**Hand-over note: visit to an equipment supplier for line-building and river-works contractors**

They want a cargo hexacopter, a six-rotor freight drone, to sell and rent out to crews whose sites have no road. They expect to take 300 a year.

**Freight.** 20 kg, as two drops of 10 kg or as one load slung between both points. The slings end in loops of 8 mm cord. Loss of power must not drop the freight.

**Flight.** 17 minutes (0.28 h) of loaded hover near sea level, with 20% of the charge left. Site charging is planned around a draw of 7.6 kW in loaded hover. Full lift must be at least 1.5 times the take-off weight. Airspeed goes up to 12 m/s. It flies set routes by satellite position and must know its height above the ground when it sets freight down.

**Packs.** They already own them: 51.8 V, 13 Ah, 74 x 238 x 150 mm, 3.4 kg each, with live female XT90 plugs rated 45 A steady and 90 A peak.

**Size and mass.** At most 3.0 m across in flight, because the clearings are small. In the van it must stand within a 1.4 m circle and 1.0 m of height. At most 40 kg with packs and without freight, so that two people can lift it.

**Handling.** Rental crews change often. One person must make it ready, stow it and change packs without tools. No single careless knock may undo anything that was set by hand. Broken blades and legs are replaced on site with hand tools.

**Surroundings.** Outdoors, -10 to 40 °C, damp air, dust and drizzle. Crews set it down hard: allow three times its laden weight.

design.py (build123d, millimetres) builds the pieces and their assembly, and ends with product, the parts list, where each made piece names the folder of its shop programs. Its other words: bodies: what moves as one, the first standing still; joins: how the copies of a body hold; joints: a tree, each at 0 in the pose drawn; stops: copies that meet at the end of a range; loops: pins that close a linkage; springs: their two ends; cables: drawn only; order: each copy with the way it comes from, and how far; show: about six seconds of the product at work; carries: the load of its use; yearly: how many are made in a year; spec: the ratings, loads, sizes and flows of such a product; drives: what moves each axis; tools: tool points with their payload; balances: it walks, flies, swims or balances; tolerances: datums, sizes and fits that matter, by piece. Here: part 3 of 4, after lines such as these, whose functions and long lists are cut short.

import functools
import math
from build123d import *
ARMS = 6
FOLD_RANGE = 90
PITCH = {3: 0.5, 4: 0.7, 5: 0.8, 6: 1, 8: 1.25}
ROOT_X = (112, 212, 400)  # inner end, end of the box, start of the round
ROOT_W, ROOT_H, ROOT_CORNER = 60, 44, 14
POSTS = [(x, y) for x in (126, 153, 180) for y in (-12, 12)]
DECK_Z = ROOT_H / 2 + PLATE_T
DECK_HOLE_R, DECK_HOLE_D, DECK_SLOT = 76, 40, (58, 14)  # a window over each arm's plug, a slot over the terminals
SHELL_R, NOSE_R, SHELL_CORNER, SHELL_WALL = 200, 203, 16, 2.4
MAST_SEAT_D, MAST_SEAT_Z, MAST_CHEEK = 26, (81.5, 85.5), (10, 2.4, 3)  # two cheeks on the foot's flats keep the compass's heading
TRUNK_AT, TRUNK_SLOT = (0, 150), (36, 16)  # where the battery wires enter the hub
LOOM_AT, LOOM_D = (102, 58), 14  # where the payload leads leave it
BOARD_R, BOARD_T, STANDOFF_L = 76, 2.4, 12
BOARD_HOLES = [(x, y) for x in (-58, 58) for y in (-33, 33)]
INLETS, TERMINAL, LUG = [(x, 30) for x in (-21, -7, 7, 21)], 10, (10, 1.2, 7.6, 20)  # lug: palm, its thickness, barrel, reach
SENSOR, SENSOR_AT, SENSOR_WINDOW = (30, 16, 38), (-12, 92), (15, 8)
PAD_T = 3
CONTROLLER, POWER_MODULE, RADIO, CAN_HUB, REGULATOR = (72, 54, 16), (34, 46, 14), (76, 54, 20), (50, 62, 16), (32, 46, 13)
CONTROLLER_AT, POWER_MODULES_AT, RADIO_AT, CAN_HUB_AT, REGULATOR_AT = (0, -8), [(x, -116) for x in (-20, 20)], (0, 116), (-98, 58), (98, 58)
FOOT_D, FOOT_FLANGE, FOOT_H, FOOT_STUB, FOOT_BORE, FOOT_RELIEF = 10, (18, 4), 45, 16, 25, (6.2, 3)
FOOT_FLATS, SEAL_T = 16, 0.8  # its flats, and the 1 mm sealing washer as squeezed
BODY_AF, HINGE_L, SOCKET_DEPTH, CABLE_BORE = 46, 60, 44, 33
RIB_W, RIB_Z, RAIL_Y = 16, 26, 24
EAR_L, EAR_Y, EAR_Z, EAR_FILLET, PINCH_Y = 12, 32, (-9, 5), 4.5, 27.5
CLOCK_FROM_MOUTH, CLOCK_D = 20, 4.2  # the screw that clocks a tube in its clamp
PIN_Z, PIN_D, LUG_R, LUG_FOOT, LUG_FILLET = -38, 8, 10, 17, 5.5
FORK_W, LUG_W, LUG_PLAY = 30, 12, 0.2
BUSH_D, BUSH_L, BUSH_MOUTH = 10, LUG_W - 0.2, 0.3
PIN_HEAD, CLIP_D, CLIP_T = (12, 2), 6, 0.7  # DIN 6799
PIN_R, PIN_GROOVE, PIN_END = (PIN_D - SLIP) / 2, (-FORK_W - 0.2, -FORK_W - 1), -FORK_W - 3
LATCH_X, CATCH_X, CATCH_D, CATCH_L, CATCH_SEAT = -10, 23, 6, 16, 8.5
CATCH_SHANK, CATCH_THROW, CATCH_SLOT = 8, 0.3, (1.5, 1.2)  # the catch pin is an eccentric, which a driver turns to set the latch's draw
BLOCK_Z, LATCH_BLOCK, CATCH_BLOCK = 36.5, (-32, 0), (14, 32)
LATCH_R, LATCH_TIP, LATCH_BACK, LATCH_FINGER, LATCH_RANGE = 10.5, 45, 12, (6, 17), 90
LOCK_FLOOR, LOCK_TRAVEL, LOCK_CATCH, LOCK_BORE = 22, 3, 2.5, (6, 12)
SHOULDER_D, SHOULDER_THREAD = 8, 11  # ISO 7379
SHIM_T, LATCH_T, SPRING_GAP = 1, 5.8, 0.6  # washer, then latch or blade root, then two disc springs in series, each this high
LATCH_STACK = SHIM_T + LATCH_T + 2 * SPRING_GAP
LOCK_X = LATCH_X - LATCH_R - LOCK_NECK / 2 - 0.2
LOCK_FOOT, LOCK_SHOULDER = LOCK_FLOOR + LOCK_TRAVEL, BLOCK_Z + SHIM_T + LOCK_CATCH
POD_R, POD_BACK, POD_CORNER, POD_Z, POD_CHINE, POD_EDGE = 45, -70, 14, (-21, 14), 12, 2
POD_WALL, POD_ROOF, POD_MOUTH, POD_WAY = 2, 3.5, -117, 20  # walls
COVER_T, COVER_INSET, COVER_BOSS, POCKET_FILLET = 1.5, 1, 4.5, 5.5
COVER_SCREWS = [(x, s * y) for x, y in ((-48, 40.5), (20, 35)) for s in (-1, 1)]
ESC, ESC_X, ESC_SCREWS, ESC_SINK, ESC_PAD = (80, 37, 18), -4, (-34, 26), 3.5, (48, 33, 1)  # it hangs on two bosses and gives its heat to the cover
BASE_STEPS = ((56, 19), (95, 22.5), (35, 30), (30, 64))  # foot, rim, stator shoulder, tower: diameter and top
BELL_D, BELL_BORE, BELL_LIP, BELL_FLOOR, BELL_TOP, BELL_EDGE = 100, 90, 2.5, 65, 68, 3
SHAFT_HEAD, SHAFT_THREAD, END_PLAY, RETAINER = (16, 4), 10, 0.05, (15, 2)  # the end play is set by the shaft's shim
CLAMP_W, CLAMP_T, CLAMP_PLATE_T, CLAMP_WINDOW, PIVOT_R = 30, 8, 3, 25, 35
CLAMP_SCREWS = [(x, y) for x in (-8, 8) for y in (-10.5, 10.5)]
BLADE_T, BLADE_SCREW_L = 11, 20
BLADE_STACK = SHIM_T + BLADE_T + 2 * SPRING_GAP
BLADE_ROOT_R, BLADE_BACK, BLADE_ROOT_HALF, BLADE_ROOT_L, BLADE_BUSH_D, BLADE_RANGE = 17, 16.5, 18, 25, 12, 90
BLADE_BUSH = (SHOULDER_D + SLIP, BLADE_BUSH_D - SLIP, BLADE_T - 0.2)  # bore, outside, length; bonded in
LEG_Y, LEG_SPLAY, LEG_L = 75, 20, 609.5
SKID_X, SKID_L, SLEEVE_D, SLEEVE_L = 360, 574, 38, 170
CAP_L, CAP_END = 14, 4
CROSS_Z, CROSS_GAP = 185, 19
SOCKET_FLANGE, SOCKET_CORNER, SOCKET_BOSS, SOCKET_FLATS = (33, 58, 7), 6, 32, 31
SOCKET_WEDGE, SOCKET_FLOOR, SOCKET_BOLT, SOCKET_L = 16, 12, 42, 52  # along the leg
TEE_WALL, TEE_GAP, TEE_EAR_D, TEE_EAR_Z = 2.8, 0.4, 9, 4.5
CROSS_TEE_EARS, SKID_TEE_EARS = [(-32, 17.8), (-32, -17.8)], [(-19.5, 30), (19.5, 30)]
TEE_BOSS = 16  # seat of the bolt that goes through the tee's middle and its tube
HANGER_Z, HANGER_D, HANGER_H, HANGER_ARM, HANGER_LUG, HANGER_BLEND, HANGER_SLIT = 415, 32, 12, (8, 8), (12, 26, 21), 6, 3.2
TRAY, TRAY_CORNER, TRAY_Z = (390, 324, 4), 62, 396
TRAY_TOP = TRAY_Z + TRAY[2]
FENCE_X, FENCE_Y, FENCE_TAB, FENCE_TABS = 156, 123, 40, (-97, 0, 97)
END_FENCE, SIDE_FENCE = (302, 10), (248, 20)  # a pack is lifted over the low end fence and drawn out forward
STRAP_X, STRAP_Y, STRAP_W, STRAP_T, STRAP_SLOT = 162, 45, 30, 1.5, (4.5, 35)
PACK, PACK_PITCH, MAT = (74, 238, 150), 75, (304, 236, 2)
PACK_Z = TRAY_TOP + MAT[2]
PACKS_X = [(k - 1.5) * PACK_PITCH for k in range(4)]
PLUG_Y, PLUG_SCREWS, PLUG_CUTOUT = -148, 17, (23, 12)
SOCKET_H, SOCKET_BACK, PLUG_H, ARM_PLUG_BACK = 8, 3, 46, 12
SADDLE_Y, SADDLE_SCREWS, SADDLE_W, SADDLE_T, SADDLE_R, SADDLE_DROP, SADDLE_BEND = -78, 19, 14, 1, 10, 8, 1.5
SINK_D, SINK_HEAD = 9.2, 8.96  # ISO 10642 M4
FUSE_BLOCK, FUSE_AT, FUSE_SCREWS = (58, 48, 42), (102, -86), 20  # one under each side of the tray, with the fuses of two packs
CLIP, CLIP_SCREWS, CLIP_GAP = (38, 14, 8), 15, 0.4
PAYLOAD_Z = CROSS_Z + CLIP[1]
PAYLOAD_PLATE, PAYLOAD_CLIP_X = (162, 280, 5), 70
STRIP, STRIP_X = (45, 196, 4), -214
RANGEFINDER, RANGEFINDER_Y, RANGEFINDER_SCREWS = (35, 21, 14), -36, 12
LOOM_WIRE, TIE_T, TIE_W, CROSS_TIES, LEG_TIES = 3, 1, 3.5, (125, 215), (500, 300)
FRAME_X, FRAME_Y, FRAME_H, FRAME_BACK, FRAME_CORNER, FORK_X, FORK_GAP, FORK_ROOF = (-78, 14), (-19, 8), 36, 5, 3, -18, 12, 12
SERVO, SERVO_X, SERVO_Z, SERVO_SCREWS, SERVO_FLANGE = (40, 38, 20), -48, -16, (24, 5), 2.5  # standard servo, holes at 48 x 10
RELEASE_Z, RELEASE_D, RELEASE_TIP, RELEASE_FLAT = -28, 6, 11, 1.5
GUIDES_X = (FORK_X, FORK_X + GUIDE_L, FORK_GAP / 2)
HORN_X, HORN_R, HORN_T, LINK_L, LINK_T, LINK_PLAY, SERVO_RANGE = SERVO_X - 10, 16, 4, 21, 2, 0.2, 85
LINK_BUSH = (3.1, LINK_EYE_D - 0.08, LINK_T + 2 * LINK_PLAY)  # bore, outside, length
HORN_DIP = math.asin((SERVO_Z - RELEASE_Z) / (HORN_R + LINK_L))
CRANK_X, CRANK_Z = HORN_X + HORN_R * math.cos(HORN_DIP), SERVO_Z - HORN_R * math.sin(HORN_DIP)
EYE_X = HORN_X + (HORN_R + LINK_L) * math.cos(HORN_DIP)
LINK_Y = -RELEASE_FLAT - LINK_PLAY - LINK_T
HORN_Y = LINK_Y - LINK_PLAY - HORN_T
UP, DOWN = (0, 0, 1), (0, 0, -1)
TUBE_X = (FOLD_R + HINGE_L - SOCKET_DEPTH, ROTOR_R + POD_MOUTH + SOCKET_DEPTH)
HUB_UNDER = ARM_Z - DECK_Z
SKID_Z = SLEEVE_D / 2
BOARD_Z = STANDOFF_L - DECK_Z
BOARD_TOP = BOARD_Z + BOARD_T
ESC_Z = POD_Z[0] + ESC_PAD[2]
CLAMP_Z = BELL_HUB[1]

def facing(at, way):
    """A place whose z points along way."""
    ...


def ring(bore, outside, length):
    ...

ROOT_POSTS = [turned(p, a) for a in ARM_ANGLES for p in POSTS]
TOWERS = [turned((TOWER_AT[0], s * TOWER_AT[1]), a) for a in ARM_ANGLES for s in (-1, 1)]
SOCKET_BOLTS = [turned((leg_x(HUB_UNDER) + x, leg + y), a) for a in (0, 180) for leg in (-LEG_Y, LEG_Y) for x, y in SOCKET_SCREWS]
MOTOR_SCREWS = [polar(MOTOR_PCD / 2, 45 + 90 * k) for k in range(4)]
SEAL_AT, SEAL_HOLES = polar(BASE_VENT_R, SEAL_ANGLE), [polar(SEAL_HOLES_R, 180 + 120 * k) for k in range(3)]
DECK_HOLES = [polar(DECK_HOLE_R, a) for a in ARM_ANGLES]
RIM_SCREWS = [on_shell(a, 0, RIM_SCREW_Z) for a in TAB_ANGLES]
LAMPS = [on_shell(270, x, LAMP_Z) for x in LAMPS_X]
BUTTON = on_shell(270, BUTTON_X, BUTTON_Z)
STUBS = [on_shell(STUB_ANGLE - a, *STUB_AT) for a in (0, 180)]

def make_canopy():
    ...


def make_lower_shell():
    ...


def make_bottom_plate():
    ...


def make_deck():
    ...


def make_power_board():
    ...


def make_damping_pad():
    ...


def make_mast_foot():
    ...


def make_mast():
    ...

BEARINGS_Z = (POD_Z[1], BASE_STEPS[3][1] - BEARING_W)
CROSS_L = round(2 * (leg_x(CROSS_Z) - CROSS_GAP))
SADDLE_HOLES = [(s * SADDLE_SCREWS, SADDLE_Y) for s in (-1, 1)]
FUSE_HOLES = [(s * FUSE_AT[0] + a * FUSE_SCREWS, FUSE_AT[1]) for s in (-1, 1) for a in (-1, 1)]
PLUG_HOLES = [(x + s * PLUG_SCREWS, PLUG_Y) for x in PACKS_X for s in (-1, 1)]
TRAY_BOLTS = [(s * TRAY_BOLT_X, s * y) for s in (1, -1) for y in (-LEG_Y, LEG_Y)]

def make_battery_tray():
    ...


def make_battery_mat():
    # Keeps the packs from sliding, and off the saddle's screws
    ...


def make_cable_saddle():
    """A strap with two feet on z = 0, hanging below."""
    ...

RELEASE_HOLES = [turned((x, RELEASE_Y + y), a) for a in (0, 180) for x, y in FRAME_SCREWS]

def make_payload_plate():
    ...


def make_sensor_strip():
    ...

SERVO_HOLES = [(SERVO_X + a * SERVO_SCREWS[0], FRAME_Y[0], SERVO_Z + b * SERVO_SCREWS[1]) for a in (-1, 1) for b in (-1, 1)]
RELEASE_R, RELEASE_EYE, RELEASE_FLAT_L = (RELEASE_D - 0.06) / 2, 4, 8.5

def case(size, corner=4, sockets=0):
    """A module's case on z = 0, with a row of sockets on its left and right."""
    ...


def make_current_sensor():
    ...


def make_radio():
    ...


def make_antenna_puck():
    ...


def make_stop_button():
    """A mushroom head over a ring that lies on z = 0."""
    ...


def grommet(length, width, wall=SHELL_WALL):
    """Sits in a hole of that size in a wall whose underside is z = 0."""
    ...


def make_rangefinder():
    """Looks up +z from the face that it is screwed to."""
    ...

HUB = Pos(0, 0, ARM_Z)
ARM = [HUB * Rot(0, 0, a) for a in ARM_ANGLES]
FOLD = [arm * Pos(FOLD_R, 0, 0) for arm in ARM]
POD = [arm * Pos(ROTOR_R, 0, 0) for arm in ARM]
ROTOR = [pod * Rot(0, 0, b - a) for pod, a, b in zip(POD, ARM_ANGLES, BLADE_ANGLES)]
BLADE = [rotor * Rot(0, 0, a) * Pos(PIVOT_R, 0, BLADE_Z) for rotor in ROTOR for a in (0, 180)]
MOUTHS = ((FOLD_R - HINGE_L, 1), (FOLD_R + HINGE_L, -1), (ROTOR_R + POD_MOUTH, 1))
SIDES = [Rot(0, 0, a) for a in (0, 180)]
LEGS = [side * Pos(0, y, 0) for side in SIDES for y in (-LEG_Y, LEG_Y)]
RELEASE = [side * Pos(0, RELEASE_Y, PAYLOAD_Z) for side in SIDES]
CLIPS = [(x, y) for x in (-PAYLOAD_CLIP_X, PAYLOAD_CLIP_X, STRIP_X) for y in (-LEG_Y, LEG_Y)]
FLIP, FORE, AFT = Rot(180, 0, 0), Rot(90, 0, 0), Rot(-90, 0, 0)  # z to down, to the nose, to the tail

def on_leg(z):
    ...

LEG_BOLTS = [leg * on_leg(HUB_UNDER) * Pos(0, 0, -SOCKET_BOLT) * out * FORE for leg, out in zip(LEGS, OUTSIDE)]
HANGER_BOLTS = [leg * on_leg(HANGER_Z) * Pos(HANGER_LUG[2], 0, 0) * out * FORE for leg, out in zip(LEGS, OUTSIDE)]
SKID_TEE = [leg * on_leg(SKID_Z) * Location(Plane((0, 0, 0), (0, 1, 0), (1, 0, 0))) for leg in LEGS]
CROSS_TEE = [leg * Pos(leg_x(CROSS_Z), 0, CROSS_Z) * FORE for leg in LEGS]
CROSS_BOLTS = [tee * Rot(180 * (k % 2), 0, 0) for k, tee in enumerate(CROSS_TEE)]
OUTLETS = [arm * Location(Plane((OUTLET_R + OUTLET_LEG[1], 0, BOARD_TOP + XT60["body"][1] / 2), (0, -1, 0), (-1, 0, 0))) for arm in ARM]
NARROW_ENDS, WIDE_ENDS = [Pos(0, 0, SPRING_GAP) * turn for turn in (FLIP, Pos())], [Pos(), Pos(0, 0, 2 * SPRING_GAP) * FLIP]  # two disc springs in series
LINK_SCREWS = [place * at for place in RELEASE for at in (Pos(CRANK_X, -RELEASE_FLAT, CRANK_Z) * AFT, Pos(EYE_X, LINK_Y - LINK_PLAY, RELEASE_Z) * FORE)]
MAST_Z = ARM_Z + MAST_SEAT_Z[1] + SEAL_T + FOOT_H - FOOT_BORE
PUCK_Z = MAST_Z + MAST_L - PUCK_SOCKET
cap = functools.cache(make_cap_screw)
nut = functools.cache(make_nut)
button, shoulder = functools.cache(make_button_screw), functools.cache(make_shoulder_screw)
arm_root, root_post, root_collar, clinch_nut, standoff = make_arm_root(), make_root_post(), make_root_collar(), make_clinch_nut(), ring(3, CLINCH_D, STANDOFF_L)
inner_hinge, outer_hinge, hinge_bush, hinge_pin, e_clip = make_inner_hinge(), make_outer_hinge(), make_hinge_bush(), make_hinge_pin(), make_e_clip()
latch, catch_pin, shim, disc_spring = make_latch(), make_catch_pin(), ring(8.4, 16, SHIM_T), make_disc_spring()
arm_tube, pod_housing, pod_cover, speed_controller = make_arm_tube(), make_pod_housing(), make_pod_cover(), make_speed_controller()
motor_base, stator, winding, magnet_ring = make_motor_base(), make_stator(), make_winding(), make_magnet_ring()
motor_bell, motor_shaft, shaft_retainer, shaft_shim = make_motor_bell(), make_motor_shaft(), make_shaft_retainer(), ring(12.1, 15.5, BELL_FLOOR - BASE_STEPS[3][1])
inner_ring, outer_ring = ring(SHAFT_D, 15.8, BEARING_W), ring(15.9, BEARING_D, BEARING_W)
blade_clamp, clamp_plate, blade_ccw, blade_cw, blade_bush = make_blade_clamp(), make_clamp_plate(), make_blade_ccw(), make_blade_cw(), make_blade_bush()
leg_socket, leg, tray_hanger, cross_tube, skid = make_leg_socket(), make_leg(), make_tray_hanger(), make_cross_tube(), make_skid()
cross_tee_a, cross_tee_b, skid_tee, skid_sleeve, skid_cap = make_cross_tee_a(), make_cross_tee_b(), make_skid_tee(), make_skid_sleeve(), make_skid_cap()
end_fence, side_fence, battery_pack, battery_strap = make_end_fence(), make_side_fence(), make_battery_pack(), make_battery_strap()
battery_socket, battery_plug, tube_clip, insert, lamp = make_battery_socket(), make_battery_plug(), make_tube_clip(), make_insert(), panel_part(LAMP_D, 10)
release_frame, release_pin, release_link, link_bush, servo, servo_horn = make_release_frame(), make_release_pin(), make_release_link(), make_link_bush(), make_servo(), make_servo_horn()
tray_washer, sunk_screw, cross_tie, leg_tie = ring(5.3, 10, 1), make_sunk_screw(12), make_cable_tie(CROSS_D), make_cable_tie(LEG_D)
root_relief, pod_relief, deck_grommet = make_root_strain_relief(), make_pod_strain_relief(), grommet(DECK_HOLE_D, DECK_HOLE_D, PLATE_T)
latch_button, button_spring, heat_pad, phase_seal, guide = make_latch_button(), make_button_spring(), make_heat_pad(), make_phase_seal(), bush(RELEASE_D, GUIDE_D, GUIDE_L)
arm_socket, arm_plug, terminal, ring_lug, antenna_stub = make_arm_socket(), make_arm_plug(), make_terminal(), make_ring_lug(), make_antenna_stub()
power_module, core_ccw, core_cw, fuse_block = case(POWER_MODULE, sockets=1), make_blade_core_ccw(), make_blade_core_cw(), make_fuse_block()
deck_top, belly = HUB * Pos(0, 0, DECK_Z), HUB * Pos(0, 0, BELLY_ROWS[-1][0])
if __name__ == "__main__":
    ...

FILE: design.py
    assembly = Compound(children=[
        HUB * Pos(0, 0, -DECK_Z) * make_bottom_plate(),  # Bottom plate-1
        HUB * Pos(0, 0, ROOT_H / 2) * make_deck(),  # Deck-1
        *[HUB * Pos(x, y, ROOT_H / 2) * deck_grommet for x, y in DECK_HOLES],  # Deck grommet
        *[arm * arm_root for arm in ARM],  # Arm root
        *[arm * root_collar for arm in ARM],  # Root collar
        *[arm * Pos(ROOT_X[0], 0, 0) * Location(Plane.YZ) * root_relief for arm in ARM],  # Root strain relief
        *[HUB * Pos(x, y, -ROOT_H / 2) * root_post for x, y in ROOT_POSTS],  # Root post
        *[HUB * Pos(x, y, -DECK_Z) * FLIP * cap(4, 10) for x, y in ROOT_POSTS],  # Plate screw, thread lock
        *[deck_top * Pos(x, y) * cap(4, 10) for x, y in ROOT_POSTS],  # Deck screw, thread lock
        *[HUB * Pos(x, y, -ROOT_H / 2) * clinch_nut for x, y in TOWERS],  # Clinch nut
        *[HUB * Pos(x, y, -DECK_Z) * standoff for x, y in BOARD_HOLES],  # Standoff
        HUB * Pos(0, 0, BOARD_Z) * make_power_board(),  # Power board-1
        *[HUB * Pos(x, y, BOARD_TOP) * button(8) for x, y in BOARD_HOLES],  # Board screw, thread lock
        *[place * arm_socket for place in OUTLETS],  # Arm socket
        *[place * arm_plug for place in OUTLETS],  # Arm plug
        *[HUB * Pos(x, y, BOARD_TOP) * terminal for x, y in INLETS],  # Trunk terminal
        *[HUB * Pos(x, y, BOARD_TOP + TERMINAL) * ring_lug for x, y in INLETS],  # Trunk lug
        *[HUB * Pos(x, y, BOARD_TOP + TERMINAL + LUG[1]) * cap(5, 8) for x, y in INLETS],  # Terminal screw, nylon patch
        HUB * Pos(*SENSOR_AT, -ROOT_H / 2) * make_current_sensor(),  # Current sensor-1
        deck_top * Pos(*CONTROLLER_AT) * make_damping_pad(),  # Damping pad-1
        deck_top * Pos(*CONTROLLER_AT, PAD_T) * case(CONTROLLER, sockets=4),  # Flight controller-1
        *[deck_top * Pos(*at) * power_module for at in POWER_MODULES_AT],  # Power module
        deck_top * Pos(*RADIO_AT) * make_radio(),  # Radio-1
        deck_top * Pos(*CAN_HUB_AT) * case(CAN_HUB, sockets=4),  # CAN hub-1
        deck_top * Pos(*REGULATOR_AT) * case(REGULATOR, sockets=2),  # Servo regulator-1
        HUB * make_lower_shell(),  # Lower shell-1
        *[HUB * Pos(x, y, -DECK_Z - SHELL_WALL) * FLIP * cap(3, 8) for x, y in TOWERS],  # Shell screw, nylon patch
        belly * Pos(*TRUNK_AT) * grommet(*TRUNK_SLOT),  # Trunk grommet-1
        belly * Pos(*LOOM_AT) * grommet(LOOM_D, LOOM_D),  # Loom grommet-1
        *[HUB * facing(*place) * antenna_stub for place in STUBS],  # Radio antenna
        HUB * make_canopy(),  # Canopy-1
        *[HUB * facing(*place) * Pos(0, 0, -SHELL_WALL) * insert for place in RIM_SCREWS],  # Rim insert
        *[HUB * facing(*place) * button(6) for place in RIM_SCREWS],  # Rim screw, nylon patch
        *[HUB * facing(*place) * lamp for place in LAMPS],  # Status lamp
        HUB * facing(*BUTTON) * make_stop_button(),  # Safety stop button-1
        HUB * Pos(0, 0, MAST_SEAT_Z[1]) * ring(8.4, 16, SEAL_T),  # Mast seal-1
        HUB * Pos(0, 0, MAST_SEAT_Z[1] + SEAL_T) * make_mast_foot(),  # Mast foot-1
        HUB * Pos(0, 0, MAST_SEAT_Z[0]) * FLIP * nut(8),  # Mast nut-1
        Pos(0, 0, MAST_Z) * make_mast(),  # Mast-1
        Pos(0, 0, PUCK_Z) * make_antenna_puck(),  # Antenna puck-1

        *[fold * inner_hinge for fold in FOLD],  # Inner hinge
        *[fold * outer_hinge for fold in FOLD],  # Outer hinge
        *[fold * Pos(0, BUSH_L / 2, PIN_Z) * FORE * hinge_bush for fold in FOLD],  # Hinge bush
        *[fold * Pos(0, -FORK_W / 2, PIN_Z) * FORE * hinge_pin for fold in FOLD],  # Hinge pin
        *[fold * Pos(0, -FORK_W / 2 - (sum(PIN_GROOVE) + CLIP_T) / 2, PIN_Z) * AFT * Rot(0, 0, -90) * e_clip for fold in FOLD],  # Pin clip
        *[fold * Pos(CATCH_X, -CATCH_THROW, BLOCK_Z - CATCH_SEAT) * catch_pin for fold in FOLD],  # Catch pin
        *[fold * Pos(LOCK_X, 0, LOCK_FLOOR) * button_spring for fold in FOLD],  # Button spring
        *[fold * Pos(LOCK_X, 0, 0) * latch_button for fold in FOLD],  # Latch button
        *[fold * Pos(LATCH_X, 0, BLOCK_Z) * shim for fold in FOLD],  # Latch shim
        *[fold * Pos(LATCH_X, 0, BLOCK_Z + SHIM_T) * latch for fold in FOLD],  # Latch
        *[fold * Pos(LATCH_X, 0, BLOCK_Z + SHIM_T + LATCH_T) * at * disc_spring for fold in FOLD for at in NARROW_ENDS],  # Latch disc spring
        *[fold * Pos(LATCH_X, 0, BLOCK_Z + LATCH_STACK) * shoulder(8) for fold in FOLD],  # Latch screw, thread lock
        *[arm * Pos(x + way * EAR_L / 2, y, EAR_Z[1]) * cap(4, 14) for arm in ARM for x, way in MOUTHS for y in (-PINCH_Y, PINCH_Y)],  # Pinch screw, thread lock
        *[arm * Pos(x + way * CLOCK_FROM_MOUTH, 0, RIB_Z) * cap(4, 10) for arm in ARM for x, way in MOUTHS],  # Clocking screw, thread lock
        *[arm * Pos(TUBE_X[0], 0, 0) * arm_tube for arm in ARM],  # Arm tube

        *[pod * pod_housing for pod in POD],  # Pod housing
        *[pod * Pos(POD_MOUTH + SOCKET_DEPTH, 0, 0) * Location(Plane.YZ) * pod_relief for pod in POD],  # Pod strain relief
        *[pod * Pos(0, 0, POD_Z[0] - COVER_T) * pod_cover for pod in POD],  # Pod cover
        *[pod * Pos(x, y, POD_Z[0] - COVER_T) * FLIP * button(8) for pod in POD for x, y in COVER_SCREWS],  # Cover screw, thread lock
        *[pod * Pos(ESC_X, 0, ESC_Z) * speed_controller for pod in POD],  # Speed controller
        *[pod * Pos(x, 0, ESC_Z + ESC_SINK) * FLIP * cap(3, 20) for pod in POD for x in ESC_SCREWS],  # Controller screw, thread lock
        *[pod * Pos(ESC_X, 0, POD_Z[0]) * heat_pad for pod in POD],  # Thermal pad
        *[pod * Pos(*SEAL_AT, POD_Z[1] - POD_ROOF) * phase_seal for pod in POD],  # Phase wire seal
        *[pod * motor_base for pod in POD],  # Motor base
        *[pod * Pos(x, y, POD_Z[1] - POD_ROOF) * FLIP * cap(4, 12) for pod in POD for x, y in MOTOR_SCREWS],  # Motor screw, thread lock
        *[pod * stator for pod in POD],  # Motor stator
        *[pod * winding for pod in POD],  # Stator winding
        *[pod * Pos(0, 0, z) * outer_ring for pod in POD for z in BEARINGS_Z],  # Bearing outer ring
        *[pod * Pos(0, 0, z) * inner_ring for pod in POD for z in BEARINGS_Z],  # Bearing inner ring
        *[rotor * motor_shaft for rotor in ROTOR],  # Motor shaft
        *[rotor * Pos(0, 0, BASE_STEPS[3][1]) * shaft_shim for rotor in ROTOR],  # Shaft shim
        *[rotor * Pos(0, 0, BEARINGS_Z[0] - END_PLAY - RETAINER[1]) * shaft_retainer for rotor in ROTOR],  # Shaft retainer
        *[rotor * Pos(0, 0, BEARINGS_Z[0] - END_PLAY - RETAINER[1]) * FLIP * cap(4, 10) for rotor in ROTOR],  # Retainer screw, thread lock
        *[rotor * motor_bell for rotor in ROTOR],  # Motor bell
        *[rotor * magnet_ring for rotor in ROTOR],  # Motor rotor
        *[rotor * Pos(0, 0, CLAMP_Z) * blade_clamp for rotor in ROTOR],  # Blade clamp
        *[rotor * Pos(0, 0, CLAMP_Z + CLAMP_T + BLADE_STACK) * clamp_plate for rotor in ROTOR],  # Clamp plate
        *[rotor * Pos(x, y, CLAMP_Z + CLAMP_T) * cap(4, 16) for rotor in ROTOR for x, y in CLAMP_SCREWS],  # Clamp screw, thread lock
        *[place * blade_ccw for k, place in enumerate(BLADE) if k // 2 % 2 == 0],  # Propeller blade CCW
        *[place * blade_cw for k, place in enumerate(BLADE) if k // 2 % 2 == 1],  # Propeller blade CW
        *[place * core_ccw for k, place in enumerate(BLADE) if k // 2 % 2 == 0],  # Blade core CCW
        *[place * core_cw for k, place in enumerate(BLADE) if k // 2 % 2 == 1],  # Blade core CW
        *[place * Pos(0, 0, -BLADE_BUSH[2] / 2) * blade_bush for place in BLADE],  # Blade bush
        *[place * Pos(0, 0, -BLADE_T / 2 - SHIM_T) * shim for place in BLADE],  # Blade shim
        *[place * Pos(0, 0, BLADE_T / 2) * at * disc_spring for place in BLADE for at in WIDE_ENDS],  # Blade disc spring
        *[place * Pos(0, 0, BLADE_T / 2 + 2 * SPRING_GAP + CLAMP_PLATE_T) * shoulder(BLADE_SCREW_L) for place in BLADE],  # Blade screw, thread lock

        *[place * on_leg(HUB_UNDER) * leg_socket for place in LEGS],  # Leg socket
        *[HUB * Pos(x, y, -ROOT_H / 2) * cap(4, 10) for x, y in SOCKET_BOLTS],  # Socket screw, thread lock
        *[place * on_leg(HUB_UNDER) * Pos(0, 0, -SOCKET_FLOOR - LEG_L) * leg for place in LEGS],  # Leg
        *[place * Pos(0, 0, SOCKET_FLATS / 2) * cap(4, 40) for place in LEG_BOLTS],  # Leg bolt
        *[place * Pos(0, 0, -SOCKET_FLATS / 2) * FLIP * nut(4) for place in LEG_BOLTS],  # Leg nut
        *[place * on_leg(HANGER_Z) * tray_hanger for place in LEGS],  # Tray hanger
        *[place * Pos(0, 0, HANGER_LUG[0] / 2) * cap(4, 20) for place in HANGER_BOLTS],  # Hanger screw
        *[place * Pos(0, 0, -HANGER_LUG[0] / 2) * FLIP * nut(4) for place in HANGER_BOLTS],  # Hanger nut
        *[Pos(-CROSS_L / 2, y, CROSS_Z) * Rot(0, 90, 0) * cross_tube for y in (-LEG_Y, LEG_Y)],  # Cross tube
        *[tee * cross_tee_a for tee in CROSS_TEE],  # Cross tee A
        *[tee * FLIP * cross_tee_b for tee in CROSS_TEE],  # Cross tee B
        *[tee * Pos(0, 0, TEE_BOSS) * cap(3, 40) for tee in CROSS_BOLTS],  # Cross bolt
        *[tee * Pos(0, 0, -TEE_BOSS) * FLIP * nut(3) for tee in CROSS_BOLTS],  # Cross nut
        *[tee * Pos(x, y, TEE_EAR_Z) * cap(3, 14) for tee in CROSS_BOLTS for x, y in CROSS_TEE_EARS],  # Tee screw
        *[tee * Pos(x, y, TEE_EAR_Z) * cap(3, 14) for tee in SKID_TEE for x, y in SKID_TEE_EARS],  # Tee screw
        *[tee * Pos(x, y, -TEE_EAR_Z) * FLIP * nut(3) for tee in CROSS_BOLTS for x, y in CROSS_TEE_EARS],  # Tee nut
        *[tee * Pos(x, y, -TEE_EAR_Z) * FLIP * nut(3) for tee in SKID_TEE for x, y in SKID_TEE_EARS],  # Tee nut
        *[side * on_leg(SKID_Z) * FORE * Pos(0, 0, -SKID_L / 2) * skid for side in SIDES],  # Skid
        *[tee * Rot(0, a, 0) * skid_tee for tee in SKID_TEE for a in (0, 180)],  # Skid tee
        *[tee * Pos(0, 0, TEE_BOSS) * cap(3, 40) for tee in SKID_TEE],  # Skid bolt
        *[tee * Pos(0, 0, -TEE_BOSS) * FLIP * nut(3) for tee in SKID_TEE],  # Skid nut
        *[side * Pos(SKID_X, 0, SKID_Z) * end * Pos(0, 0, SKID_L / 2 + CAP_END - CAP_L - SLEEVE_L) * skid_sleeve for side in SIDES for end in (FORE, AFT)],  # Skid sleeve
        *[side * Pos(SKID_X, 0, SKID_Z) * end * Pos(0, 0, SKID_L / 2 + CAP_END - CAP_L) * skid_cap for side in SIDES for end in (FORE, AFT)],  # Skid cap

        Pos(0, 0, TRAY_Z) * make_battery_tray(),  # Battery tray-1
        *[Pos(x, y, TRAY_TOP + HANGER_ARM[1]) * cap(5, 20) for x, y in TRAY_BOLTS],  # Tray bolt
        *[Pos(x, y, TRAY_Z - 1) * tray_washer for x, y in TRAY_BOLTS],  # Tray washer
        *[Pos(x, y, TRAY_Z - 1) * FLIP * nut(5) for x, y in TRAY_BOLTS],  # Tray nut
        *[side * Pos(0, FENCE_Y + TRAY[2] / 2, TRAY_TOP) * FORE * end_fence for side in SIDES],  # End fence
        *[side * Rot(0, 0, 90) * Pos(0, FENCE_X + TRAY[2] / 2, TRAY_TOP) * FORE * side_fence for side in SIDES],  # Side fence
        *[Pos(x, PLUG_Y, TRAY_TOP) * battery_socket for x in PACKS_X],  # Battery socket
        *[Pos(x, y, TRAY_TOP + 3) * cap(3, 12) for x, y in PLUG_HOLES],  # Plug screw
        *[Pos(x, y, TRAY_Z) * FLIP * nut(3) for x, y in PLUG_HOLES],  # Plug nut
        Pos(0, SADDLE_Y, TRAY_Z) * make_cable_saddle(),  # Cable saddle-1
        *[Pos(x, y, TRAY_TOP - (SINK_D - SINK_HEAD) / 2) * sunk_screw for x, y in SADDLE_HOLES],  # Saddle screw
        *[Pos(x, y, TRAY_Z - SADDLE_T) * FLIP * nut(4) for x, y in SADDLE_HOLES],  # Saddle nut
        *[Pos(s * FUSE_AT[0], FUSE_AT[1], TRAY_Z) * FLIP * fuse_block for s in (-1, 1)],  # Fuse block
        *[Pos(x, y, TRAY_TOP - (SINK_D - SINK_HEAD) / 2) * sunk_screw for x, y in FUSE_HOLES],  # Fuse screw, nylon patch
        Pos(0, 0, TRAY_TOP) * make_battery_mat(),  # Battery mat-1
        *[Pos(x, 0, PACK_Z) * battery_pack for x in PACKS_X],  # Battery pack
        *[Pos(x, PLUG_Y, TRAY_TOP + SOCKET_H) * battery_plug for x in PACKS_X],  # Battery plug
        *[Pos(0, y, TRAY_Z) * battery_strap for y in (-STRAP_Y, STRAP_Y)],  # Battery strap

        *[Pos(x, y, CROSS_Z) * Rot(a, 0, 0) * Location(Plane.YZ) * Pos(0, 0, -CLIP[2] / 2) * tube_clip for x, y in CLIPS for a in (0, 180)],  # Tube clip
        Pos(0, 0, PAYLOAD_Z) * make_payload_plate(),  # Payload plate-1
        Pos(STRIP_X, 0, PAYLOAD_Z) * make_sensor_strip(),  # Sensor strip-1
        *[Pos(x, y + s * CLIP_SCREWS, PAYLOAD_Z + (STRIP if x == STRIP_X else PAYLOAD_PLATE)[2]) * cap(3, 40) for x, y in CLIPS for s in (-1, 1)],  # Clip screw
        *[Pos(x, y + s * CLIP_SCREWS, CROSS_Z - CLIP[1]) * FLIP * nut(3) for x, y in CLIPS for s in (-1, 1)],  # Clip nut
        Pos(STRIP_X, RANGEFINDER_Y, PAYLOAD_Z) * FLIP * make_rangefinder(),  # Rangefinder-1
        *[Pos(STRIP_X + s * RANGEFINDER_SCREWS, RANGEFINDER_Y, PAYLOAD_Z + STRIP[2]) * button(8) for s in (-1, 1)],  # Rangefinder screw, nylon patch
        *[place * release_frame for place in RELEASE],  # Release frame
        *[place * Pos(x, 0, RELEASE_Z) * Rot(0, 90, 0) * guide for place in RELEASE for x in GUIDES_X],  # Release bush

        *[Pos(x, y, PAYLOAD_Z + PAYLOAD_PLATE[2]) * cap(4, 12) for x, y in RELEASE_HOLES],  # Release screw, thread lock
        *[place * servo for place in RELEASE],  # Release servo
        *[place * servo_horn for place in RELEASE],  # Servo horn
        *[place * Pos(x, y - SERVO_FLANGE, z) * FORE * button(8) for place in RELEASE for x, y, z in SERVO_HOLES],  # Servo screw, nylon patch
        *[place * Pos(CRANK_X, LINK_Y + LINK_T, CRANK_Z) * Rot(0, math.degrees(HORN_DIP), 0) * FORE * release_link for place in RELEASE],  # Release link
        *[place * Pos(EYE_X - RELEASE_EYE, 0, RELEASE_Z) * Rot(0, 90, 0) * release_pin for place in RELEASE],  # Release pin
        *[place * Pos(0, 0, -LINK_BUSH[2]) * link_bush for place in LINK_SCREWS],  # Link bush
        *[place * button(6) for place in LINK_SCREWS],  # Link screw, thread lock
        *[Pos(x, LEG_Y, CROSS_Z) * Location(Plane.YZ) * cross_tie for x in CROSS_TIES],  # Cross tube cable tie
        *[LEGS[1] * on_leg(z) * Rot(0, 0, 180) * leg_tie for z in LEG_TIES],  # Leg cable tie
    ])


# ---------------------------------------------------------------- the product
LOCK, PATCH = ", thread lock", ", nylon patch"
BLACK, CARBON, RED, NYLON, LAMINATE = "#1f2023 anodised aluminium", "#34353a anodised aluminium", "#e3211c plastic", "#25262a plastic", "#2e2d2e plastic"
STAINLESS, BLACKENED = "stainless steel", "#2b2b2e stainless steel"


def made(material, finish, *names):
    return {name: {"folder": name.lower().replace(" ", "_"), "material": material, "finish": finish} for name in names}


def standard(size, *names, finish=STAINLESS):
    return {name: {"bought": size, "finish": finish} for name in names}


def unit(what, finish, grams, material="ABS", **more):
    return {"bought": what, "finish": finish, "grams": grams, "material": material, **more}


def thread(male, d, start, end):
    return {"male": male, "d": d, "pitch": PITCH[d], "from": list(start), "to": list(end)}


def shoulder_screw(length, grams):
    end = -length - SHOULDER_THREAD
    return unit(f"shoulder screw ISO 7379 8x{length} M6", BLACKENED, grams, "stainless steel 304", threads=[thread(True, 6, (0, 0, -length), (0, 0, end))])


def copies(name, count, group=0):
    """The copies of the given arm, leg or release, where each has that many."""
    return [f"{name}-{group * count + k + 1}" for k in range(count)]


def of(group, *names):
    return [f"{name}-{group + 1}" for name in names]


def point(place, *at):
    return [round(v, 3) for v in (place * Pos(*at)).position]


def way(place, *direction):
    return [round(v, 5) for v in (place * Pos(*direction)).position - place.position]


def blade(k, name="Propeller blade"):
    return f"{name} {'CW' if k // 2 % 2 else 'CCW'}-{k // 4 * 2 + k % 2 + 1}"


MOTOR = "frameless outrunner motor 8722, wound stator with 36 slots and rotor ring with 40 NdFeB magnets, 85 rpm/V, 52 V, 45 A steady, 65 A peak, sensorless commutation by back-EMF"
SERVO_UNIT = "brushless servo 40 x 20 x 38, steel gears, 7.4 V, 5 N m, with potentiometer and horn"
pieces = {
    **made("aluminium 7075-T6", CARBON, "Bottom plate", "Deck", "Arm tube", "Leg", "Cross tube", "Skid", "Mast"),
    **made("aluminium 7075-T6", BLACK, "Latch"),
    **made("aluminium 6061-T6", BLACK, "Inner hinge", "Outer hinge", "Pod housing", "Pod cover", "Motor base", "Motor bell", "Blade clamp", "Clamp plate",
           "Leg socket", "Tray hanger", "Tube clip", "Mast foot"),
    **made("aluminium 6061-T6", "aluminium", "Root post", "Release frame"),
    **made("aluminium A356", "#34353a paint", "Arm root"),
    **made("PA6-GF30", "#464954 plastic", "Propeller blade CCW", "Propeller blade CW", "Blade core CCW", "Blade core CW"),
    **made("PA6-GF30", NYLON, "Cross tee A", "Cross tee B", "Skid tee"),
    **made("ASA", RED, "Canopy", "Lower shell"),
    **made("rubber EPDM", "black rubber", "Root collar", "Skid cap", "Root strain relief", "Pod strain relief"),
    **made("foam", "#45464c plastic", "Skid sleeve", "Damping pad", "Battery mat"),
    **made("phenolic laminate", LAMINATE, "Battery tray", "End fence", "Side fence", "Payload plate", "Sensor strip"),
    **made("stainless steel 420", STAINLESS, "Hinge pin"),
    **made("stainless steel 303", STAINLESS, "Motor shaft", "Shaft retainer", "Release pin", "Catch pin"),
    **made("stainless steel 303", BLACKENED, "Latch button"),
    **made("stainless steel 304", STAINLESS, "Cable saddle", "Release link", "Button spring"),
    **made("phosphor bronze", "bronze", "Hinge bush", "Blade bush", "Link bush"),
    **made("FR4", "green plastic", "Power board"),
    **standard("ISO4762 M4x10", *(f"{name} screw{LOCK}" for name in ("Plate", "Deck", "Socket", "Clocking", "Retainer"))),
    **standard("ISO4762 M4x12", "Motor screw" + LOCK, "Release screw" + LOCK),
    **standard("ISO4762 M4x14", "Pinch screw" + LOCK),
    **standard("ISO4762 M4x16", "Clamp screw" + LOCK),
    **standard("ISO4762 M4x20", "Hanger screw"),
    **standard("ISO4762 M4x40", "Leg bolt"),
    **standard("ISO10642 M4x12", "Saddle screw", "Fuse screw" + PATCH),
    **standard("ISO4762 M5x20", "Tray bolt", finish=BLACKENED),
    **standard("ISO4762 M5x8", "Terminal screw" + PATCH),
    **standard("ISO4762 M3x20", "Controller screw" + LOCK),
    **standard("ISO4762 M3x8", "Shell screw" + PATCH),
    **standard("ISO4762 M3x12", "Plug screw"),
    **standard("ISO4762 M3x14", "Tee screw"),
    **standard("ISO4762 M3x40", "Cross bolt", "Skid bolt", "Clip screw"),
    **standard("ISO7380 M3x8", *(f"{name} screw{LOCK}" for name in ("Board", "Cover"))),
    **standard("ISO7380 M3x8", "Rangefinder screw" + PATCH, "Servo screw" + PATCH),
    **standard("ISO7380 M3x6", "Link screw" + LOCK),
    **standard("ISO7380 M3x6", "Rim screw" + PATCH),
    "Rim insert": {"bought": "INSERT M3x3", "finish": "brass"},
    **standard("ISO10511 M3", "Tee nut", "Cross nut", "Skid nut", "Clip nut"),
    **standard("ISO10511 M3", "Plug nut", finish=BLACKENED),
    **standard("ISO10511 M4", "Leg nut", "Hanger nut", "Saddle nut"),
    **standard("ISO7040 M5", "Tray nut", finish=BLACKENED),
    **standard("ISO7089 M5", "Tray washer", finish=BLACKENED),
    **standard("ISO7040 M8", "Mast nut"),
    **standard("CLINCH M3", "Clinch nut"),
    **standard(f"STANDOFF M3x{STANDOFF_L}", "Standoff"),
    **standard("DIN6799 6", "Pin clip"),
    **standard("BEARING 6901", "Bearing outer ring", "Bearing inner ring"),
    "Latch screw" + LOCK: shoulder_screw(8, 11),
    "Blade screw" + LOCK: shoulder_screw(BLADE_SCREW_L, 15),
    **{f"{name} disc spring": unit("disc spring DIN 2093 C 16, 16 x 8.2 x 0.4, free height 0.9, 135 N at 0.6", STAINLESS, 0.5, "stainless spring steel 301", flexible=True) for name in ("Latch", "Blade")},
    **{f"{name} shim": unit("nylon washer 8.4 x 16 x 1", "black plastic", 0.2, "PA6") for name in ("Latch", "Blade")},
    "Mast seal": unit("EPDM sealing washer 8.4 x 16 x 1", "black rubber", 0.2, "rubber EPDM"),
    "Shaft shim": unit("bearing shim ring 12 x 15.5 x 1", STAINLESS, 0.6, "stainless steel 304"),
    "Motor stator": unit(MOTOR, "steel", 275, "electrical steel M270-35A"),
    "Stator winding": unit(MOTOR, "copper", 138, "copper"),
    "Motor rotor": unit(MOTOR, "#1f2023 paint", 196, "mild steel S235"),
    "Speed controller": unit("speed controller, potted, 14S, 80 A, 100 A peak, opto input, with supply and pulse leads and three bullet sockets", "#55575c paint", 110, "aluminium 6061-T6"),
    "Thermal pad": unit("self-adhesive thermal gap pad 48 x 33 x 1.25", "#7d8794 rubber", 4, "silicone"),
    "Phase wire seal": unit("sealing insert 12.6 x 12 for three wires of 4.2", "black rubber", 1, "rubber EPDM"),
    "Arm socket": unit("XT60PW-F board socket, 60 A", "#f2c230 plastic", 4, "PA6"),
    "Arm plug": unit("XT60H-M plug, 60 A", "#f2c230 plastic", 4, "PA6"),
    "Trunk terminal": unit("screw terminal for boards, M5, 85 A steady, 200 A peak", "tin", 6, "brass C360", threads=[thread(False, 5, (0, 0, TERMINAL), (0, 0, 1))]),
    "Trunk lug": unit("crimped ring lug for 8 AWG, M5", "tin", 4, "copper"),
    "Current sensor": unit("Hall current sensor, 400 A, 5 V", NYLON, 30),
    "Radio antenna": unit("stub antenna 2.4 GHz for panels, with coax lead", "black plastic", 6),
    "Flight controller": unit("flight controller with two IMUs, barometer and two supply inputs, 5 V 3 W", "#4a4d54 paint", 90),
    "Power module": unit("power module, 12-14S to 5 V 3 A, with fuse and voltage sensor", NYLON, 30),
    "Radio": unit("radio data link with fan and two antenna sockets, 12-14S, 8 W", NYLON, 110),
    "CAN hub": unit("CAN hub, 8 ports, 5 V", NYLON, 50),
    "Servo regulator": unit("step-down regulator, 12-14S to 7.4 V 15 A, with fuse", NYLON, 40),
    "Antenna puck": unit("GNSS receiver with compass, 5 V", "#3a3b44 plastic", 48),
    "Status lamp": unit("panel LED lamp 7 mm, 5 V", "black plastic", 2),
    "Safety stop button": unit("emergency stop button for 16 mm holes, latching, released only by a twist, two break contacts, 5 V", RED, 16),
    "Rangefinder": unit("lidar rangefinder, 5 V 0.5 W", NYLON, 10, threads=[thread(False, 3, (s * RANGEFINDER_SCREWS, 0, 0), (s * RANGEFINDER_SCREWS, 0, 6)) for s in (-1, 1)]),
    "Release servo": unit(SERVO_UNIT, "#303136 plastic", 78),
    "Release bush": unit("PTFE-lined plain bush ISO 3547, 6 x 8 x 6", "bronze", 1, "PTFE"),
    "Servo horn": unit(SERVO_UNIT, "#c8281e paint", 4, "aluminium 6061-T6", threads=[thread(False, 3, (CRANK_X, HORN_Y, CRANK_Z), (CRANK_X, HORN_Y + HORN_T, CRANK_Z))]),
    "Battery pack": unit("lithium polymer battery 14S 51.8 V 13 Ah 15C, with protection and thermistor", "#3c3d44 plastic", 3400),
    "Battery plug": unit("XT90-S anti-spark plug, female, 45 A steady, 90 A peak", "#f2c230 plastic", 12, "PA6"),
    "Battery socket": unit("XT90E-M panel socket, 45 A steady, 90 A peak", "#66676c plastic", 12, "PA6"),
    "Fuse block": unit("fuse block with lid and common outlet, with two bolted slow fuses, 100 A, 70 V DC", NYLON, 70,
                       threads=[thread(False, 4, (s * FUSE_SCREWS, 0, 0), (s * FUSE_SCREWS, 0, 10)) for s in (-1, 1)]),
    "Battery strap": unit("hook-and-loop webbing strap 30 x 1200", "#151517 plastic", 30, "fabric"),
    "Cross tube cable tie": unit("cable tie 3.5 x 140", NYLON, 0.5, "PA6", flexible=True),
    "Leg cable tie": unit("cable tie 3.5 x 140", NYLON, 0.5, "PA6", flexible=True),
    "Trunk grommet": unit("oval rubber grommet 36 x 16", "black rubber", 2, "rubber EPDM"),
    "Deck grommet": unit(f"rubber grommet {DECK_HOLE_D}", "black rubber", 2.5, "rubber EPDM"),
    "Loom grommet": unit("rubber grommet 14", "black rubber", 1, "rubber EPDM"),
}
pieces["Mast foot"]["threads"] = [thread(True, 8, (0, 0, -FOOT_RELIEF[1]), (0, 0, -FOOT_STUB))]
MODULES = ["Power module-1", "Power module-2", "Radio-1", "CAN hub-1", "Servo regulator-1"]

bodies, joints, stops, loops, drives, springs = {"frame": ["Bottom plate-1"]}, [], [], [], [], []
joins = [
    *[[name, "Bottom plate-1", "press"] for name in copies("Clinch nut", len(TOWERS)) + copies("Standoff", 4)],
    *[[name, "Lower shell-1", "press"] for name in copies("Rim insert", ARMS)],  # set hot into the plastic
    *[[name, "Deck-1", "glue"] for name in ["Damping pad-1", *MODULES]],  # by double-sided tape
    ["Flight controller-1", "Damping pad-1", "glue"], ["Current sensor-1", "Bottom plate-1", "glue"],
    ["Mast-1", "Mast foot-1", "glue"], ["Antenna puck-1", "Mast-1", "glue"],  # in a jig that sets the compass square to the foot's flats
    *[[name, "Power board-1", "solder"] for name in copies("Arm socket", ARMS) + copies("Trunk terminal", len(INLETS))],
    *[[name, "Lower shell-1", "glue"] for name in copies("Radio antenna", 2)],
    *[[name, "Canopy-1", "glue"] for name in ("Status lamp-1", "Status lamp-2", "Safety stop button-1")],
    *[[name, "Battery tray-1", "glue"] for name in copies("End fence", 2) + copies("Side fence", 2) + ["Battery mat-1"]],
    *[[strap, held, "tie"] for strap in copies("Battery strap", 2) for held in ("Battery tray-1", "Battery pack-1", "Battery pack-4")],  # shut by hook and loop
    *[[pack, "Battery mat-1", "rests"] for pack in ("Battery pack-2", "Battery pack-3")],  # shut in by the fences, the outer packs and both straps
    *[[tie, tube, "tie"] for name, tube in (("Cross tube cable tie", "Cross tube-2"), ("Leg cable tie", "Leg-2")) for tie in copies(name, 2)],
]
for k in range(4):
    joins += [[*of(k, "Battery plug", "Battery socket"), "press"],  # plugged by hand and held by its sprung contacts
              [*of(k, "Tray hanger", "Leg"), "clamp"],
              *[[half, f"Leg-{k + 1}", "clamp"] for half in copies("Skid tee", 2, k) + of(k, "Cross tee A", "Cross tee B")],
              [f"Skid sleeve-{k + 1}", f"Skid-{k // 2 + 1}", "glue"], [f"Skid cap-{k + 1}", f"Skid-{k // 2 + 1}", "glue"]]

for k in range(ARMS):
    arm, latch_body, rotor_body, fold, pod = f"arm {k + 1}", f"latch {k + 1}", f"rotor {k + 1}", FOLD[k], POD[k]
    bodies[arm] = [*of(k, "Outer hinge", "Hinge bush", "Catch pin", "Arm tube", "Pod housing", "Pod strain relief", "Pod cover", "Speed controller", "Thermal pad"),
                   *of(k, "Motor base", "Phase wire seal", "Motor stator", "Stator winding"),
                   *copies("Pinch screw" + LOCK, 6, k)[2:], *copies("Clocking screw" + LOCK, 3, k)[1:], *copies("Cover screw" + LOCK, 4, k),
                   *copies("Controller screw" + LOCK, 2, k), *copies("Motor screw" + LOCK, 4, k), *copies("Bearing outer ring", 2, k)]
    bodies[latch_body], bodies[f"lock {k + 1}"] = of(k, "Latch"), of(k, "Latch button")
    bodies[rotor_body] = [*of(k, "Motor bell", "Motor rotor", "Motor shaft", "Shaft shim", "Shaft retainer", "Retainer screw" + LOCK, "Blade clamp", "Clamp plate"),
                          *copies("Clamp screw" + LOCK, 4, k), *copies("Blade disc spring", 4, k),
                          *(c for name in ("Bearing inner ring", "Blade shim", "Blade screw" + LOCK) for c in copies(name, 2, k))]
    joints += [
        {"name": f"lock {k + 1}", "type": "slide", "on": "frame", "moves": f"lock {k + 1}", "at": point(fold, LOCK_X, 0, BLOCK_Z), "axis": DOWN, "range": [0, LOCK_TRAVEL]},
        {"name": f"latch {k + 1}", "type": "hinge", "on": "frame", "moves": latch_body, "at": point(fold, LATCH_X, 0, BLOCK_Z), "axis": DOWN, "range": [0, LATCH_RANGE],
         "after": {f"lock {k + 1}": LOCK_TRAVEL}, "holds_by": of(k, "Latch button", "Latch")},
        {"name": f"fold {k + 1}", "type": "hinge", "on": "frame", "moves": arm, "at": point(fold, 0, 0, PIN_Z), "axis": way(fold, 0, 1, 0), "range": [0, FOLD_RANGE],
         "after": {f"lock {k + 1}": LOCK_TRAVEL, f"latch {k + 1}": LATCH_RANGE}, "holds_by": of(k, "Latch", "Catch pin")},
        {"name": f"rotor {k + 1}", "type": "hinge", "on": arm, "moves": rotor_body, "at": point(pod, 0, 0, BELL_FLOOR), "axis": DOWN if k % 2 else UP}]
    springs.append({"copy": f"Button spring-{k + 1}", "from": ["frame", point(fold, LOCK_X, 0, LOCK_FLOOR)], "to": [f"lock {k + 1}", point(fold, LOCK_X, 0, LOCK_FOOT + LOCK_BORE[1])]})
    stops += [{"joint": f"lock {k + 1}", "at": 0, "between": of(k, "Latch button", "Latch")}, {"joint": f"lock {k + 1}", "at": LOCK_TRAVEL, "between": of(k, "Latch button", "Inner hinge")},
              {"joint": f"latch {k + 1}", "at": 0, "between": of(k, "Latch", "Catch pin")}, {"joint": f"latch {k + 1}", "at": LATCH_RANGE, "between": of(k, "Latch", "Latch button")},
              *[{"joint": f"fold {k + 1}", "at": at, "between": of(k, "Outer hinge", "Inner hinge")} for at in (0, FOLD_RANGE)]]
    drives.append({"joint": f"rotor {k + 1}", "by": of(k, "Motor stator", "Motor rotor"), "rated": 5, "peak": 7.2, "speed": 3719 * 6, "brake": False})
    joins += [*[[post, f"Arm root-{k + 1}", "glue"] for post in copies("Root post", len(POSTS), k)],
              *[[*of(k, *pair), "clamp"] for pair in (("Inner hinge", "Arm root"), ("Outer hinge", "Arm tube"), ("Pod housing", "Arm tube"))],
              *[[*of(k, *pair), "press"] for pair in (("Hinge bush", "Outer hinge"), ("Motor shaft", "Motor bell"),
                                                         ("Root strain relief", "Arm root"), ("Pod strain relief", "Pod housing"), ("Phase wire seal", "Motor base"), ("Arm plug", "Arm socket"))],
              [*of(k, "Catch pin", "Outer hinge"), "glue"],  # slow retaining compound; before it cures, the pin is turned until the latch shuts with 1 to 1.5 N m
              *[[*of(k, *pair), "glue"] for pair in (("Motor stator", "Motor base"), ("Motor rotor", "Motor bell"), ("Thermal pad", "Speed controller"))],
              *[[name, f"Motor base-{k + 1}", "press"] for name in copies("Bearing outer ring", 2, k)],
              *[[name, f"Motor shaft-{k + 1}", "press"] for name in copies("Bearing inner ring", 2, k)]]  # a push fit, shut in by shim and retainer
    for b in (2 * k, 2 * k + 1):
        core = blade(b, "Blade core")
        bodies[f"blade {b + 1}"] = [blade(b), core, f"Blade bush-{b + 1}"]
        joints.append({"name": f"blade {b + 1}", "type": "hinge", "on": rotor_body, "moves": f"blade {b + 1}", "at": point(BLADE[b], 0, 0, 0), "axis": UP,
                       "range": [-BLADE_RANGE, BLADE_RANGE], "holds_by": [f"Blade disc spring-{2 * b + 1}", core]})
        stops += [{"joint": f"blade {b + 1}", "at": at, "between": [blade(b), f"Blade clamp-{k + 1}"]} for at in (-BLADE_RANGE, BLADE_RANGE)]
        joins += [[blade(b), core, "overmould"], [f"Blade bush-{b + 1}", core, "glue"]]

for k, (end, place) in enumerate(zip(("front", "rear"), RELEASE)):
    horn_pin, eye_pin = zip(copies("Link bush", 2, k), copies("Link screw" + LOCK, 2, k))
    across = way(place, 0, 1, 0)
    bodies |= {f"{end} horn": [f"Servo horn-{k + 1}", *horn_pin], f"{end} link": of(k, "Release link"), f"{end} pin": [f"Release pin-{k + 1}", *eye_pin]}
    joints += [{"name": f"{end} release", "type": "hinge", "on": "frame", "moves": f"{end} horn", "at": point(place, HORN_X, HORN_Y, SERVO_Z), "axis": across, "range": [0, SERVO_RANGE]},
               {"name": f"{end} link", "type": "hinge", "on": f"{end} horn", "moves": f"{end} link", "at": point(place, CRANK_X, LINK_Y, CRANK_Z), "axis": across},
               {"name": f"{end} pin", "type": "slide", "on": "frame", "moves": f"{end} pin", "at": point(place, FORK_X, 0, RELEASE_Z), "axis": way(place, -1, 0, 0)}]
    loops.append({"between": [f"{end} link", f"{end} pin"], "at": point(place, EYE_X, LINK_Y, RELEASE_Z), "axis": across})
    drives.append({"joint": f"{end} release", "by": of(k, "Release servo", "Servo horn"), "rated": 1.6, "peak": 5, "speed": 350, "brake": False})
    joins += [[name, f"Release frame-{k + 1}", "press"] for name in copies("Release bush", len(GUIDES_X), k)]


# Order of assembly. Each arm is built and run on the bench. Its controller's leads are drawn through each piece as it goes on, plugs first, and the slit
# strain reliefs go over them; the phase wires are plugged before the pod is shut. A jig carries the arms until the deck is on.
# The compass lead goes down the mast with its contacts crimped on, and these are then pushed into their housing. The leads have no steps here
def put(names, direction=UP, travel=60, **more):
    return {"put": [names] if isinstance(names, str) else names, "from": list(direction), "travel": travel, **more}


def aside(name, steps, direction, travel):
    """Built on the bench, then fitted as one."""
    return [{"group": name, "steps": [{"put": steps[0]}, *steps[1:]]}, put("@" + name, direction, travel)]


def arm_steps(k):
    out, side = way(ARM[k], 1, 0, 0), way(ARM[k], 0, 1, 0)
    back, inward = [-v for v in side], [-v for v in out]
    pinch, clock = copies("Pinch screw" + LOCK, 6, k), copies("Clocking screw" + LOCK, 3, k)
    bearings = [[f"Bearing outer ring-{n}", f"Bearing inner ring-{n}"] for n in (2 * k + 1, 2 * k + 2)]
    hinge = [of(k, "Outer hinge"), put(of(k, "Hinge bush"), back, 20), put(of(k, "Inner hinge"), inward, 40), put(of(k, "Hinge pin"), back, 40),
             put(of(k, "Pin clip"), DOWN, 15), *[put(name, UP, 25) for name in of(k, "Button spring", "Latch button", "Latch shim", "Catch pin", "Latch") + copies("Latch disc spring", 2, k)],
             put(of(k, "Latch screw" + LOCK), UP, 25)]
    bell = [of(k, "Motor bell"), put(of(k, "Motor shaft"), UP, 70), put(of(k, "Shaft shim"), DOWN, 55), put(of(k, "Motor rotor"), DOWN, 45)]
    motor = [of(k, "Motor base"), put(bearings[0], DOWN, 20), put(bearings[1], UP, 20), put(of(k, "Motor stator", "Stator winding"), UP, 45), put(of(k, "Phase wire seal"), DOWN, 15),
             *aside(f"bell {k + 1}", bell, UP, 60), put(of(k, "Shaft retainer"), DOWN, 15), put(of(k, "Retainer screw" + LOCK), DOWN, 20)]
    root = [of(k, "Arm root"), put(copies("Root post", len(POSTS), k), UP, 50), put(of(k, "Root collar"), out, 290)]
    arm = [of(k, "Pod housing"), *aside(f"motor {k + 1}", motor, UP, 30), put(copies("Motor screw" + LOCK, 4, k), DOWN, 45),
           put(of(k, "Speed controller"), DOWN, 30), put(copies("Controller screw" + LOCK, 2, k), DOWN, 30), put(of(k, "Pod strain relief"), inward, 55),
           put(of(k, "Thermal pad"), DOWN, 10), put(of(k, "Pod cover"), DOWN, 15), put(copies("Cover screw" + LOCK, 4, k), DOWN, 15),
           put(of(k, "Arm tube"), inward, 60), *aside(f"hinge {k + 1}", hinge, inward, 60), *aside(f"root {k + 1}", root, inward, 60),
           put(clock + pinch, UP, 20), put(of(k, "Root strain relief"), inward, 12)]
    return [*aside(f"arm {k + 1}", arm, UP, 60), put(of(k, "Arm plug"), out, 10)]


def propeller_steps(k):
    pair = (2 * k, 2 * k + 1)
    return [step for b in pair for step in aside(f"blade {b + 1}", [[blade(b, "Blade core")], put(blade(b), UP, 15), put(f"Blade bush-{b + 1}", UP, 15)], UP, 30)]


def leg_steps(k):
    down, outside, inside = way(LEGS[k] * on_leg(0), 0, 0, -1), way(LEG_BOLTS[k], *UP), way(LEG_BOLTS[k], *DOWN)
    return [put(of(k, "Leg"), down, 50), put(of(k, "Leg bolt"), outside, 45), put(of(k, "Leg nut"), inside, 15),
            *aside(f"hanger {k + 1}", [of(k, "Tray hanger"), put(of(k, "Tray bolt"), UP, 25)], down, 430)]


def hanger_steps(k):
    """Pinched once the tray has lined the four up and a gauge has set its height."""
    return [put(of(k, "Hanger screw"), way(HANGER_BOLTS[k], *UP), 25), put(of(k, "Hanger nut"), way(HANGER_BOLTS[k], *DOWN), 15)]


def tee_steps(k):
    out, inward = way(SKID_TEE[k], *UP), way(SKID_TEE[k], *DOWN)
    outer, inner = copies("Skid tee", 2, k)
    return [put(of(k, "Cross tee A"), way(CROSS_TEE[k], *UP), 25), put(of(k, "Cross tee B"), way(CROSS_TEE[k], *DOWN), 25),
            put(copies("Tee screw", 2, k) + of(k, "Cross bolt"), way(CROSS_BOLTS[k], *UP), 45), put(copies("Tee nut", 2, k) + of(k, "Cross nut"), way(CROSS_BOLTS[k], *DOWN), 15),
            put(outer, out, 25), put(inner, inward, 25), put(copies("Tee screw", 2, k + 4) + of(k, "Skid bolt"), out, 45),
            put(copies("Tee nut", 2, k + 4) + of(k, "Skid nut"), inward, 15)]


def release_steps(k):
    place = RELEASE[k]
    outside, inside = way(place, 0, -1, 0), way(place, 0, 1, 0)
    horn_pin, eye_pin = zip(copies("Link bush", 2, k), copies("Link screw" + LOCK, 2, k))
    slider = [of(k, "Release pin"), *[put(name, outside, 12) for name in (eye_pin[0], f"Release link-{k + 1}", eye_pin[1])]]
    outer, inner, far = copies("Release bush", len(GUIDES_X), k)
    steps = [of(k, "Release frame"), *[put(name, way(place, side, 0, 0), 15) for name, side in ((inner, -1), (outer, -1), (far, 1))],
             *aside(f"slider {k + 1}", slider, way(place, -1, 0, 0), 100), put(of(k, "Release servo", "Servo horn"), outside, 25),
             put(copies("Servo screw" + PATCH, 4, k), outside, 45), *[put(name, inside, 15) for name in horn_pin]]
    return aside(f"release {k + 1}", steps, DOWN, 45)


NOSE, TAIL = (0, -1, 0), (0, 1, 0)
every = lambda name, count: copies(name, count)
order = [
    {"put": ["Bottom plate-1"]}, put(every("Clinch nut", 12), UP, 10), put(every("Standoff", 4), DOWN, 20),
    *aside("board", [["Power board-1"], put(every("Arm socket", ARMS) + every("Trunk terminal", 4), UP, 15)], UP, 60), put(every("Board screw" + LOCK, 4) + ["Current sensor-1"], UP, 15),
    *[step for k in range(ARMS) for step in arm_steps(k)], put(every("Plate screw" + LOCK, 36), DOWN, 15),
    *aside("belly", [["Lower shell-1"], put(["Trunk grommet-1", "Loom grommet-1"], DOWN, 10), *[put(of(k, "Rim insert"), tuple(out), 10) for k, (at, out) in enumerate(RIM_SCREWS)]], DOWN, 90),
    put(every("Shell screw" + PATCH, 12), DOWN, 30), *[put(of(k, "Radio antenna"), tuple(out), 15) for k, (at, out) in enumerate(STUBS)],
    put(every("Leg socket", 4), DOWN, 40), put(every("Socket screw" + LOCK, 16), UP, 15),
    *[step for k in range(4) for step in leg_steps(k)],
    *aside("tray", [["Battery tray-1"], put(every("End fence", 2) + every("Side fence", 2) + every("Battery socket", 4), UP, 30), put(every("Plug screw", 8), UP, 25),
                    put(every("Plug nut", 8), DOWN, 15), put("Cable saddle-1", DOWN, 20), put(every("Saddle screw", 2), UP, 20), put(every("Saddle nut", 2), DOWN, 25),
                    put(every("Fuse block", 2), DOWN, 50), put(every("Fuse screw" + PATCH, 4), UP, 20),
                    put("Battery mat-1", UP, 30)], DOWN, 420),
    put(every("Tray washer", 4), DOWN, 15), put(every("Tray nut", 4), DOWN, 15), *[step for k in range(4) for step in hanger_steps(k)],
    put(every("Trunk lug", 4), UP, 15), put(every("Terminal screw" + PATCH, 4), UP, 15),
    *aside("deck", [["Deck-1"], put(every("Deck grommet", len(DECK_HOLES)), DOWN, 10)], UP, 60),
    put(every("Deck screw" + LOCK, 36), UP, 15), put(["Damping pad-1", *MODULES], UP, 30), put("Flight controller-1", UP, 30),
    put(every("Cross tube", 2), DOWN, 200), put(every("Skid", 2), NOSE, 500),
    *[step for k in range(4) for step in tee_steps(k)],
    *[put(f"{name}-{k + 1}", NOSE if k in (0, 3) else TAIL, travel) for name, travel in (("Skid sleeve", 190), ("Skid cap", 20)) for k in range(4)],
    put(every("Tube clip", 12)[::2], UP, 20), put(every("Tube clip", 12)[1::2], DOWN, 20), put(["Payload plate-1", "Sensor strip-1"], UP, 20),
    put(every("Clip screw", 12), UP, 45), put(every("Clip nut", 12), DOWN, 15), put("Rangefinder-1", DOWN, 30), put(every("Rangefinder screw" + PATCH, 2), UP, 15),
    *[step for k in range(2) for step in release_steps(k)], put(every("Release screw" + LOCK, 4), UP, 20),
    *aside("canopy", [["Canopy-1"], put("Mast seal-1", UP, 10), put("Mast foot-1", UP, 25), put("Mast nut-1", DOWN, 20), put("Mast-1", UP, 35), put("Antenna puck-1", UP, 20),
                      put(["Status lamp-1", "Status lamp-2", "Safety stop button-1"], tuple(BUTTON[1]), 35)], UP, 70),
    *[put(f"Rim screw{PATCH}-{k + 1}", tuple(out), 15) for k, (at, out) in enumerate(RIM_SCREWS)],
    put(every("Blade clamp", ARMS), UP, 20), put(every("Clamp screw" + LOCK, 24) + every("Blade shim", 12), UP, 30), *[step for k in range(ARMS) for step in propeller_steps(k)],
    *[put(every("Blade disc spring", 24)[n::2], UP, 15) for n in (0, 1)], put(every("Clamp plate", ARMS), UP, 15), put(every("Blade screw" + LOCK, 12), UP, 35),
    *[{"put": [f"Battery pack-{n}"], "path": [[0, 0, END_FENCE[1] - MAT[2] + 1], [0, -330, 0]]} for n in (2, 3, 1, 4)],
    put(every("Battery plug", 4), UP, 20), {"put": every("Battery strap", 2), "in_place": "threaded"},
    {"put": every("Cross tube cable tie", 2) + every("Leg cable tie", 2), "in_place": "tied"},
]

# Supply rails
#   51.8 V, 147 A in loaded hover and 330 A for some seconds: four packs in parallel, 37 and 83 A each, through the anti-spark plugs (the isolator) and 10 AWG
#           tails, each plus tail with its own 100 A fuse, joined in pairs to four 8 AWG trunk wires, which are screwed to the power board; both plus wires pass through the current sensor
#   51.8 V, 24 A in hover and 55 A at peak, six times: an XT60 on the power board to each speed controller, two 10 AWG leads through root, fold and tube
#   51.8 V, four feeds, each with its own fuse on the power board: two power modules, the radio with its fan, the servo regulator
#   5 V, 3 A, twice: either power module carries the flight controller, and by it CAN hub, GNSS and compass, rangefinder, current sensor and lamps
#   7.4 V, 15 A: servo regulator to both release servos
# Drives and inputs
#   each motor: its own 80 A controller, three 12 AWG phase wires (45 A rated, 64 A peak); rotor position from back-EMF; no brake;
#           pulses from the flight controller by way of the power board and a two-core lead to the controller's opto input
#   each servo: a three-core lead from the regulator, which passes on the flight controller's pulses; its potentiometer is inside
#   safety stop button: breaks the common return of the six opto inputs, so that no pulse reaches a controller whatever the flight controller does
#   radio: an antenna on each side of the hub, outside the plates; in flight its motor cut works through the flight controller
PLUS, MINUS, LEAD = "#e0452c rubber", "black rubber", "#1a1a1c rubber"


def cable(d, finish, corners, place=Pos(), body=lambda p: "frame"):
    """A cable along straight runs, with each corner rounded."""
    points = [Vector(p) for p in corners]
    runs = [b - a for a, b in zip(points, points[1:])]
    through = [(points[0], runs[0])]
    for corner, before, after in zip(points[1:], runs, runs[1:]):
        reach = max(3.3 * d * math.tan(math.radians(before.get_angle(after) / 2)), min(before.length / 4, after.length / 4, 3 * d))
        through += [(corner - before.normalized() * reach, before), (corner + after.normalized() * reach, after)]
    through.append((points[-1], runs[-1]))
    return {"d": d, "finish": finish, "through": [[body(p), point(place, *p), way(place, *run.normalized())] for p, run in through]}
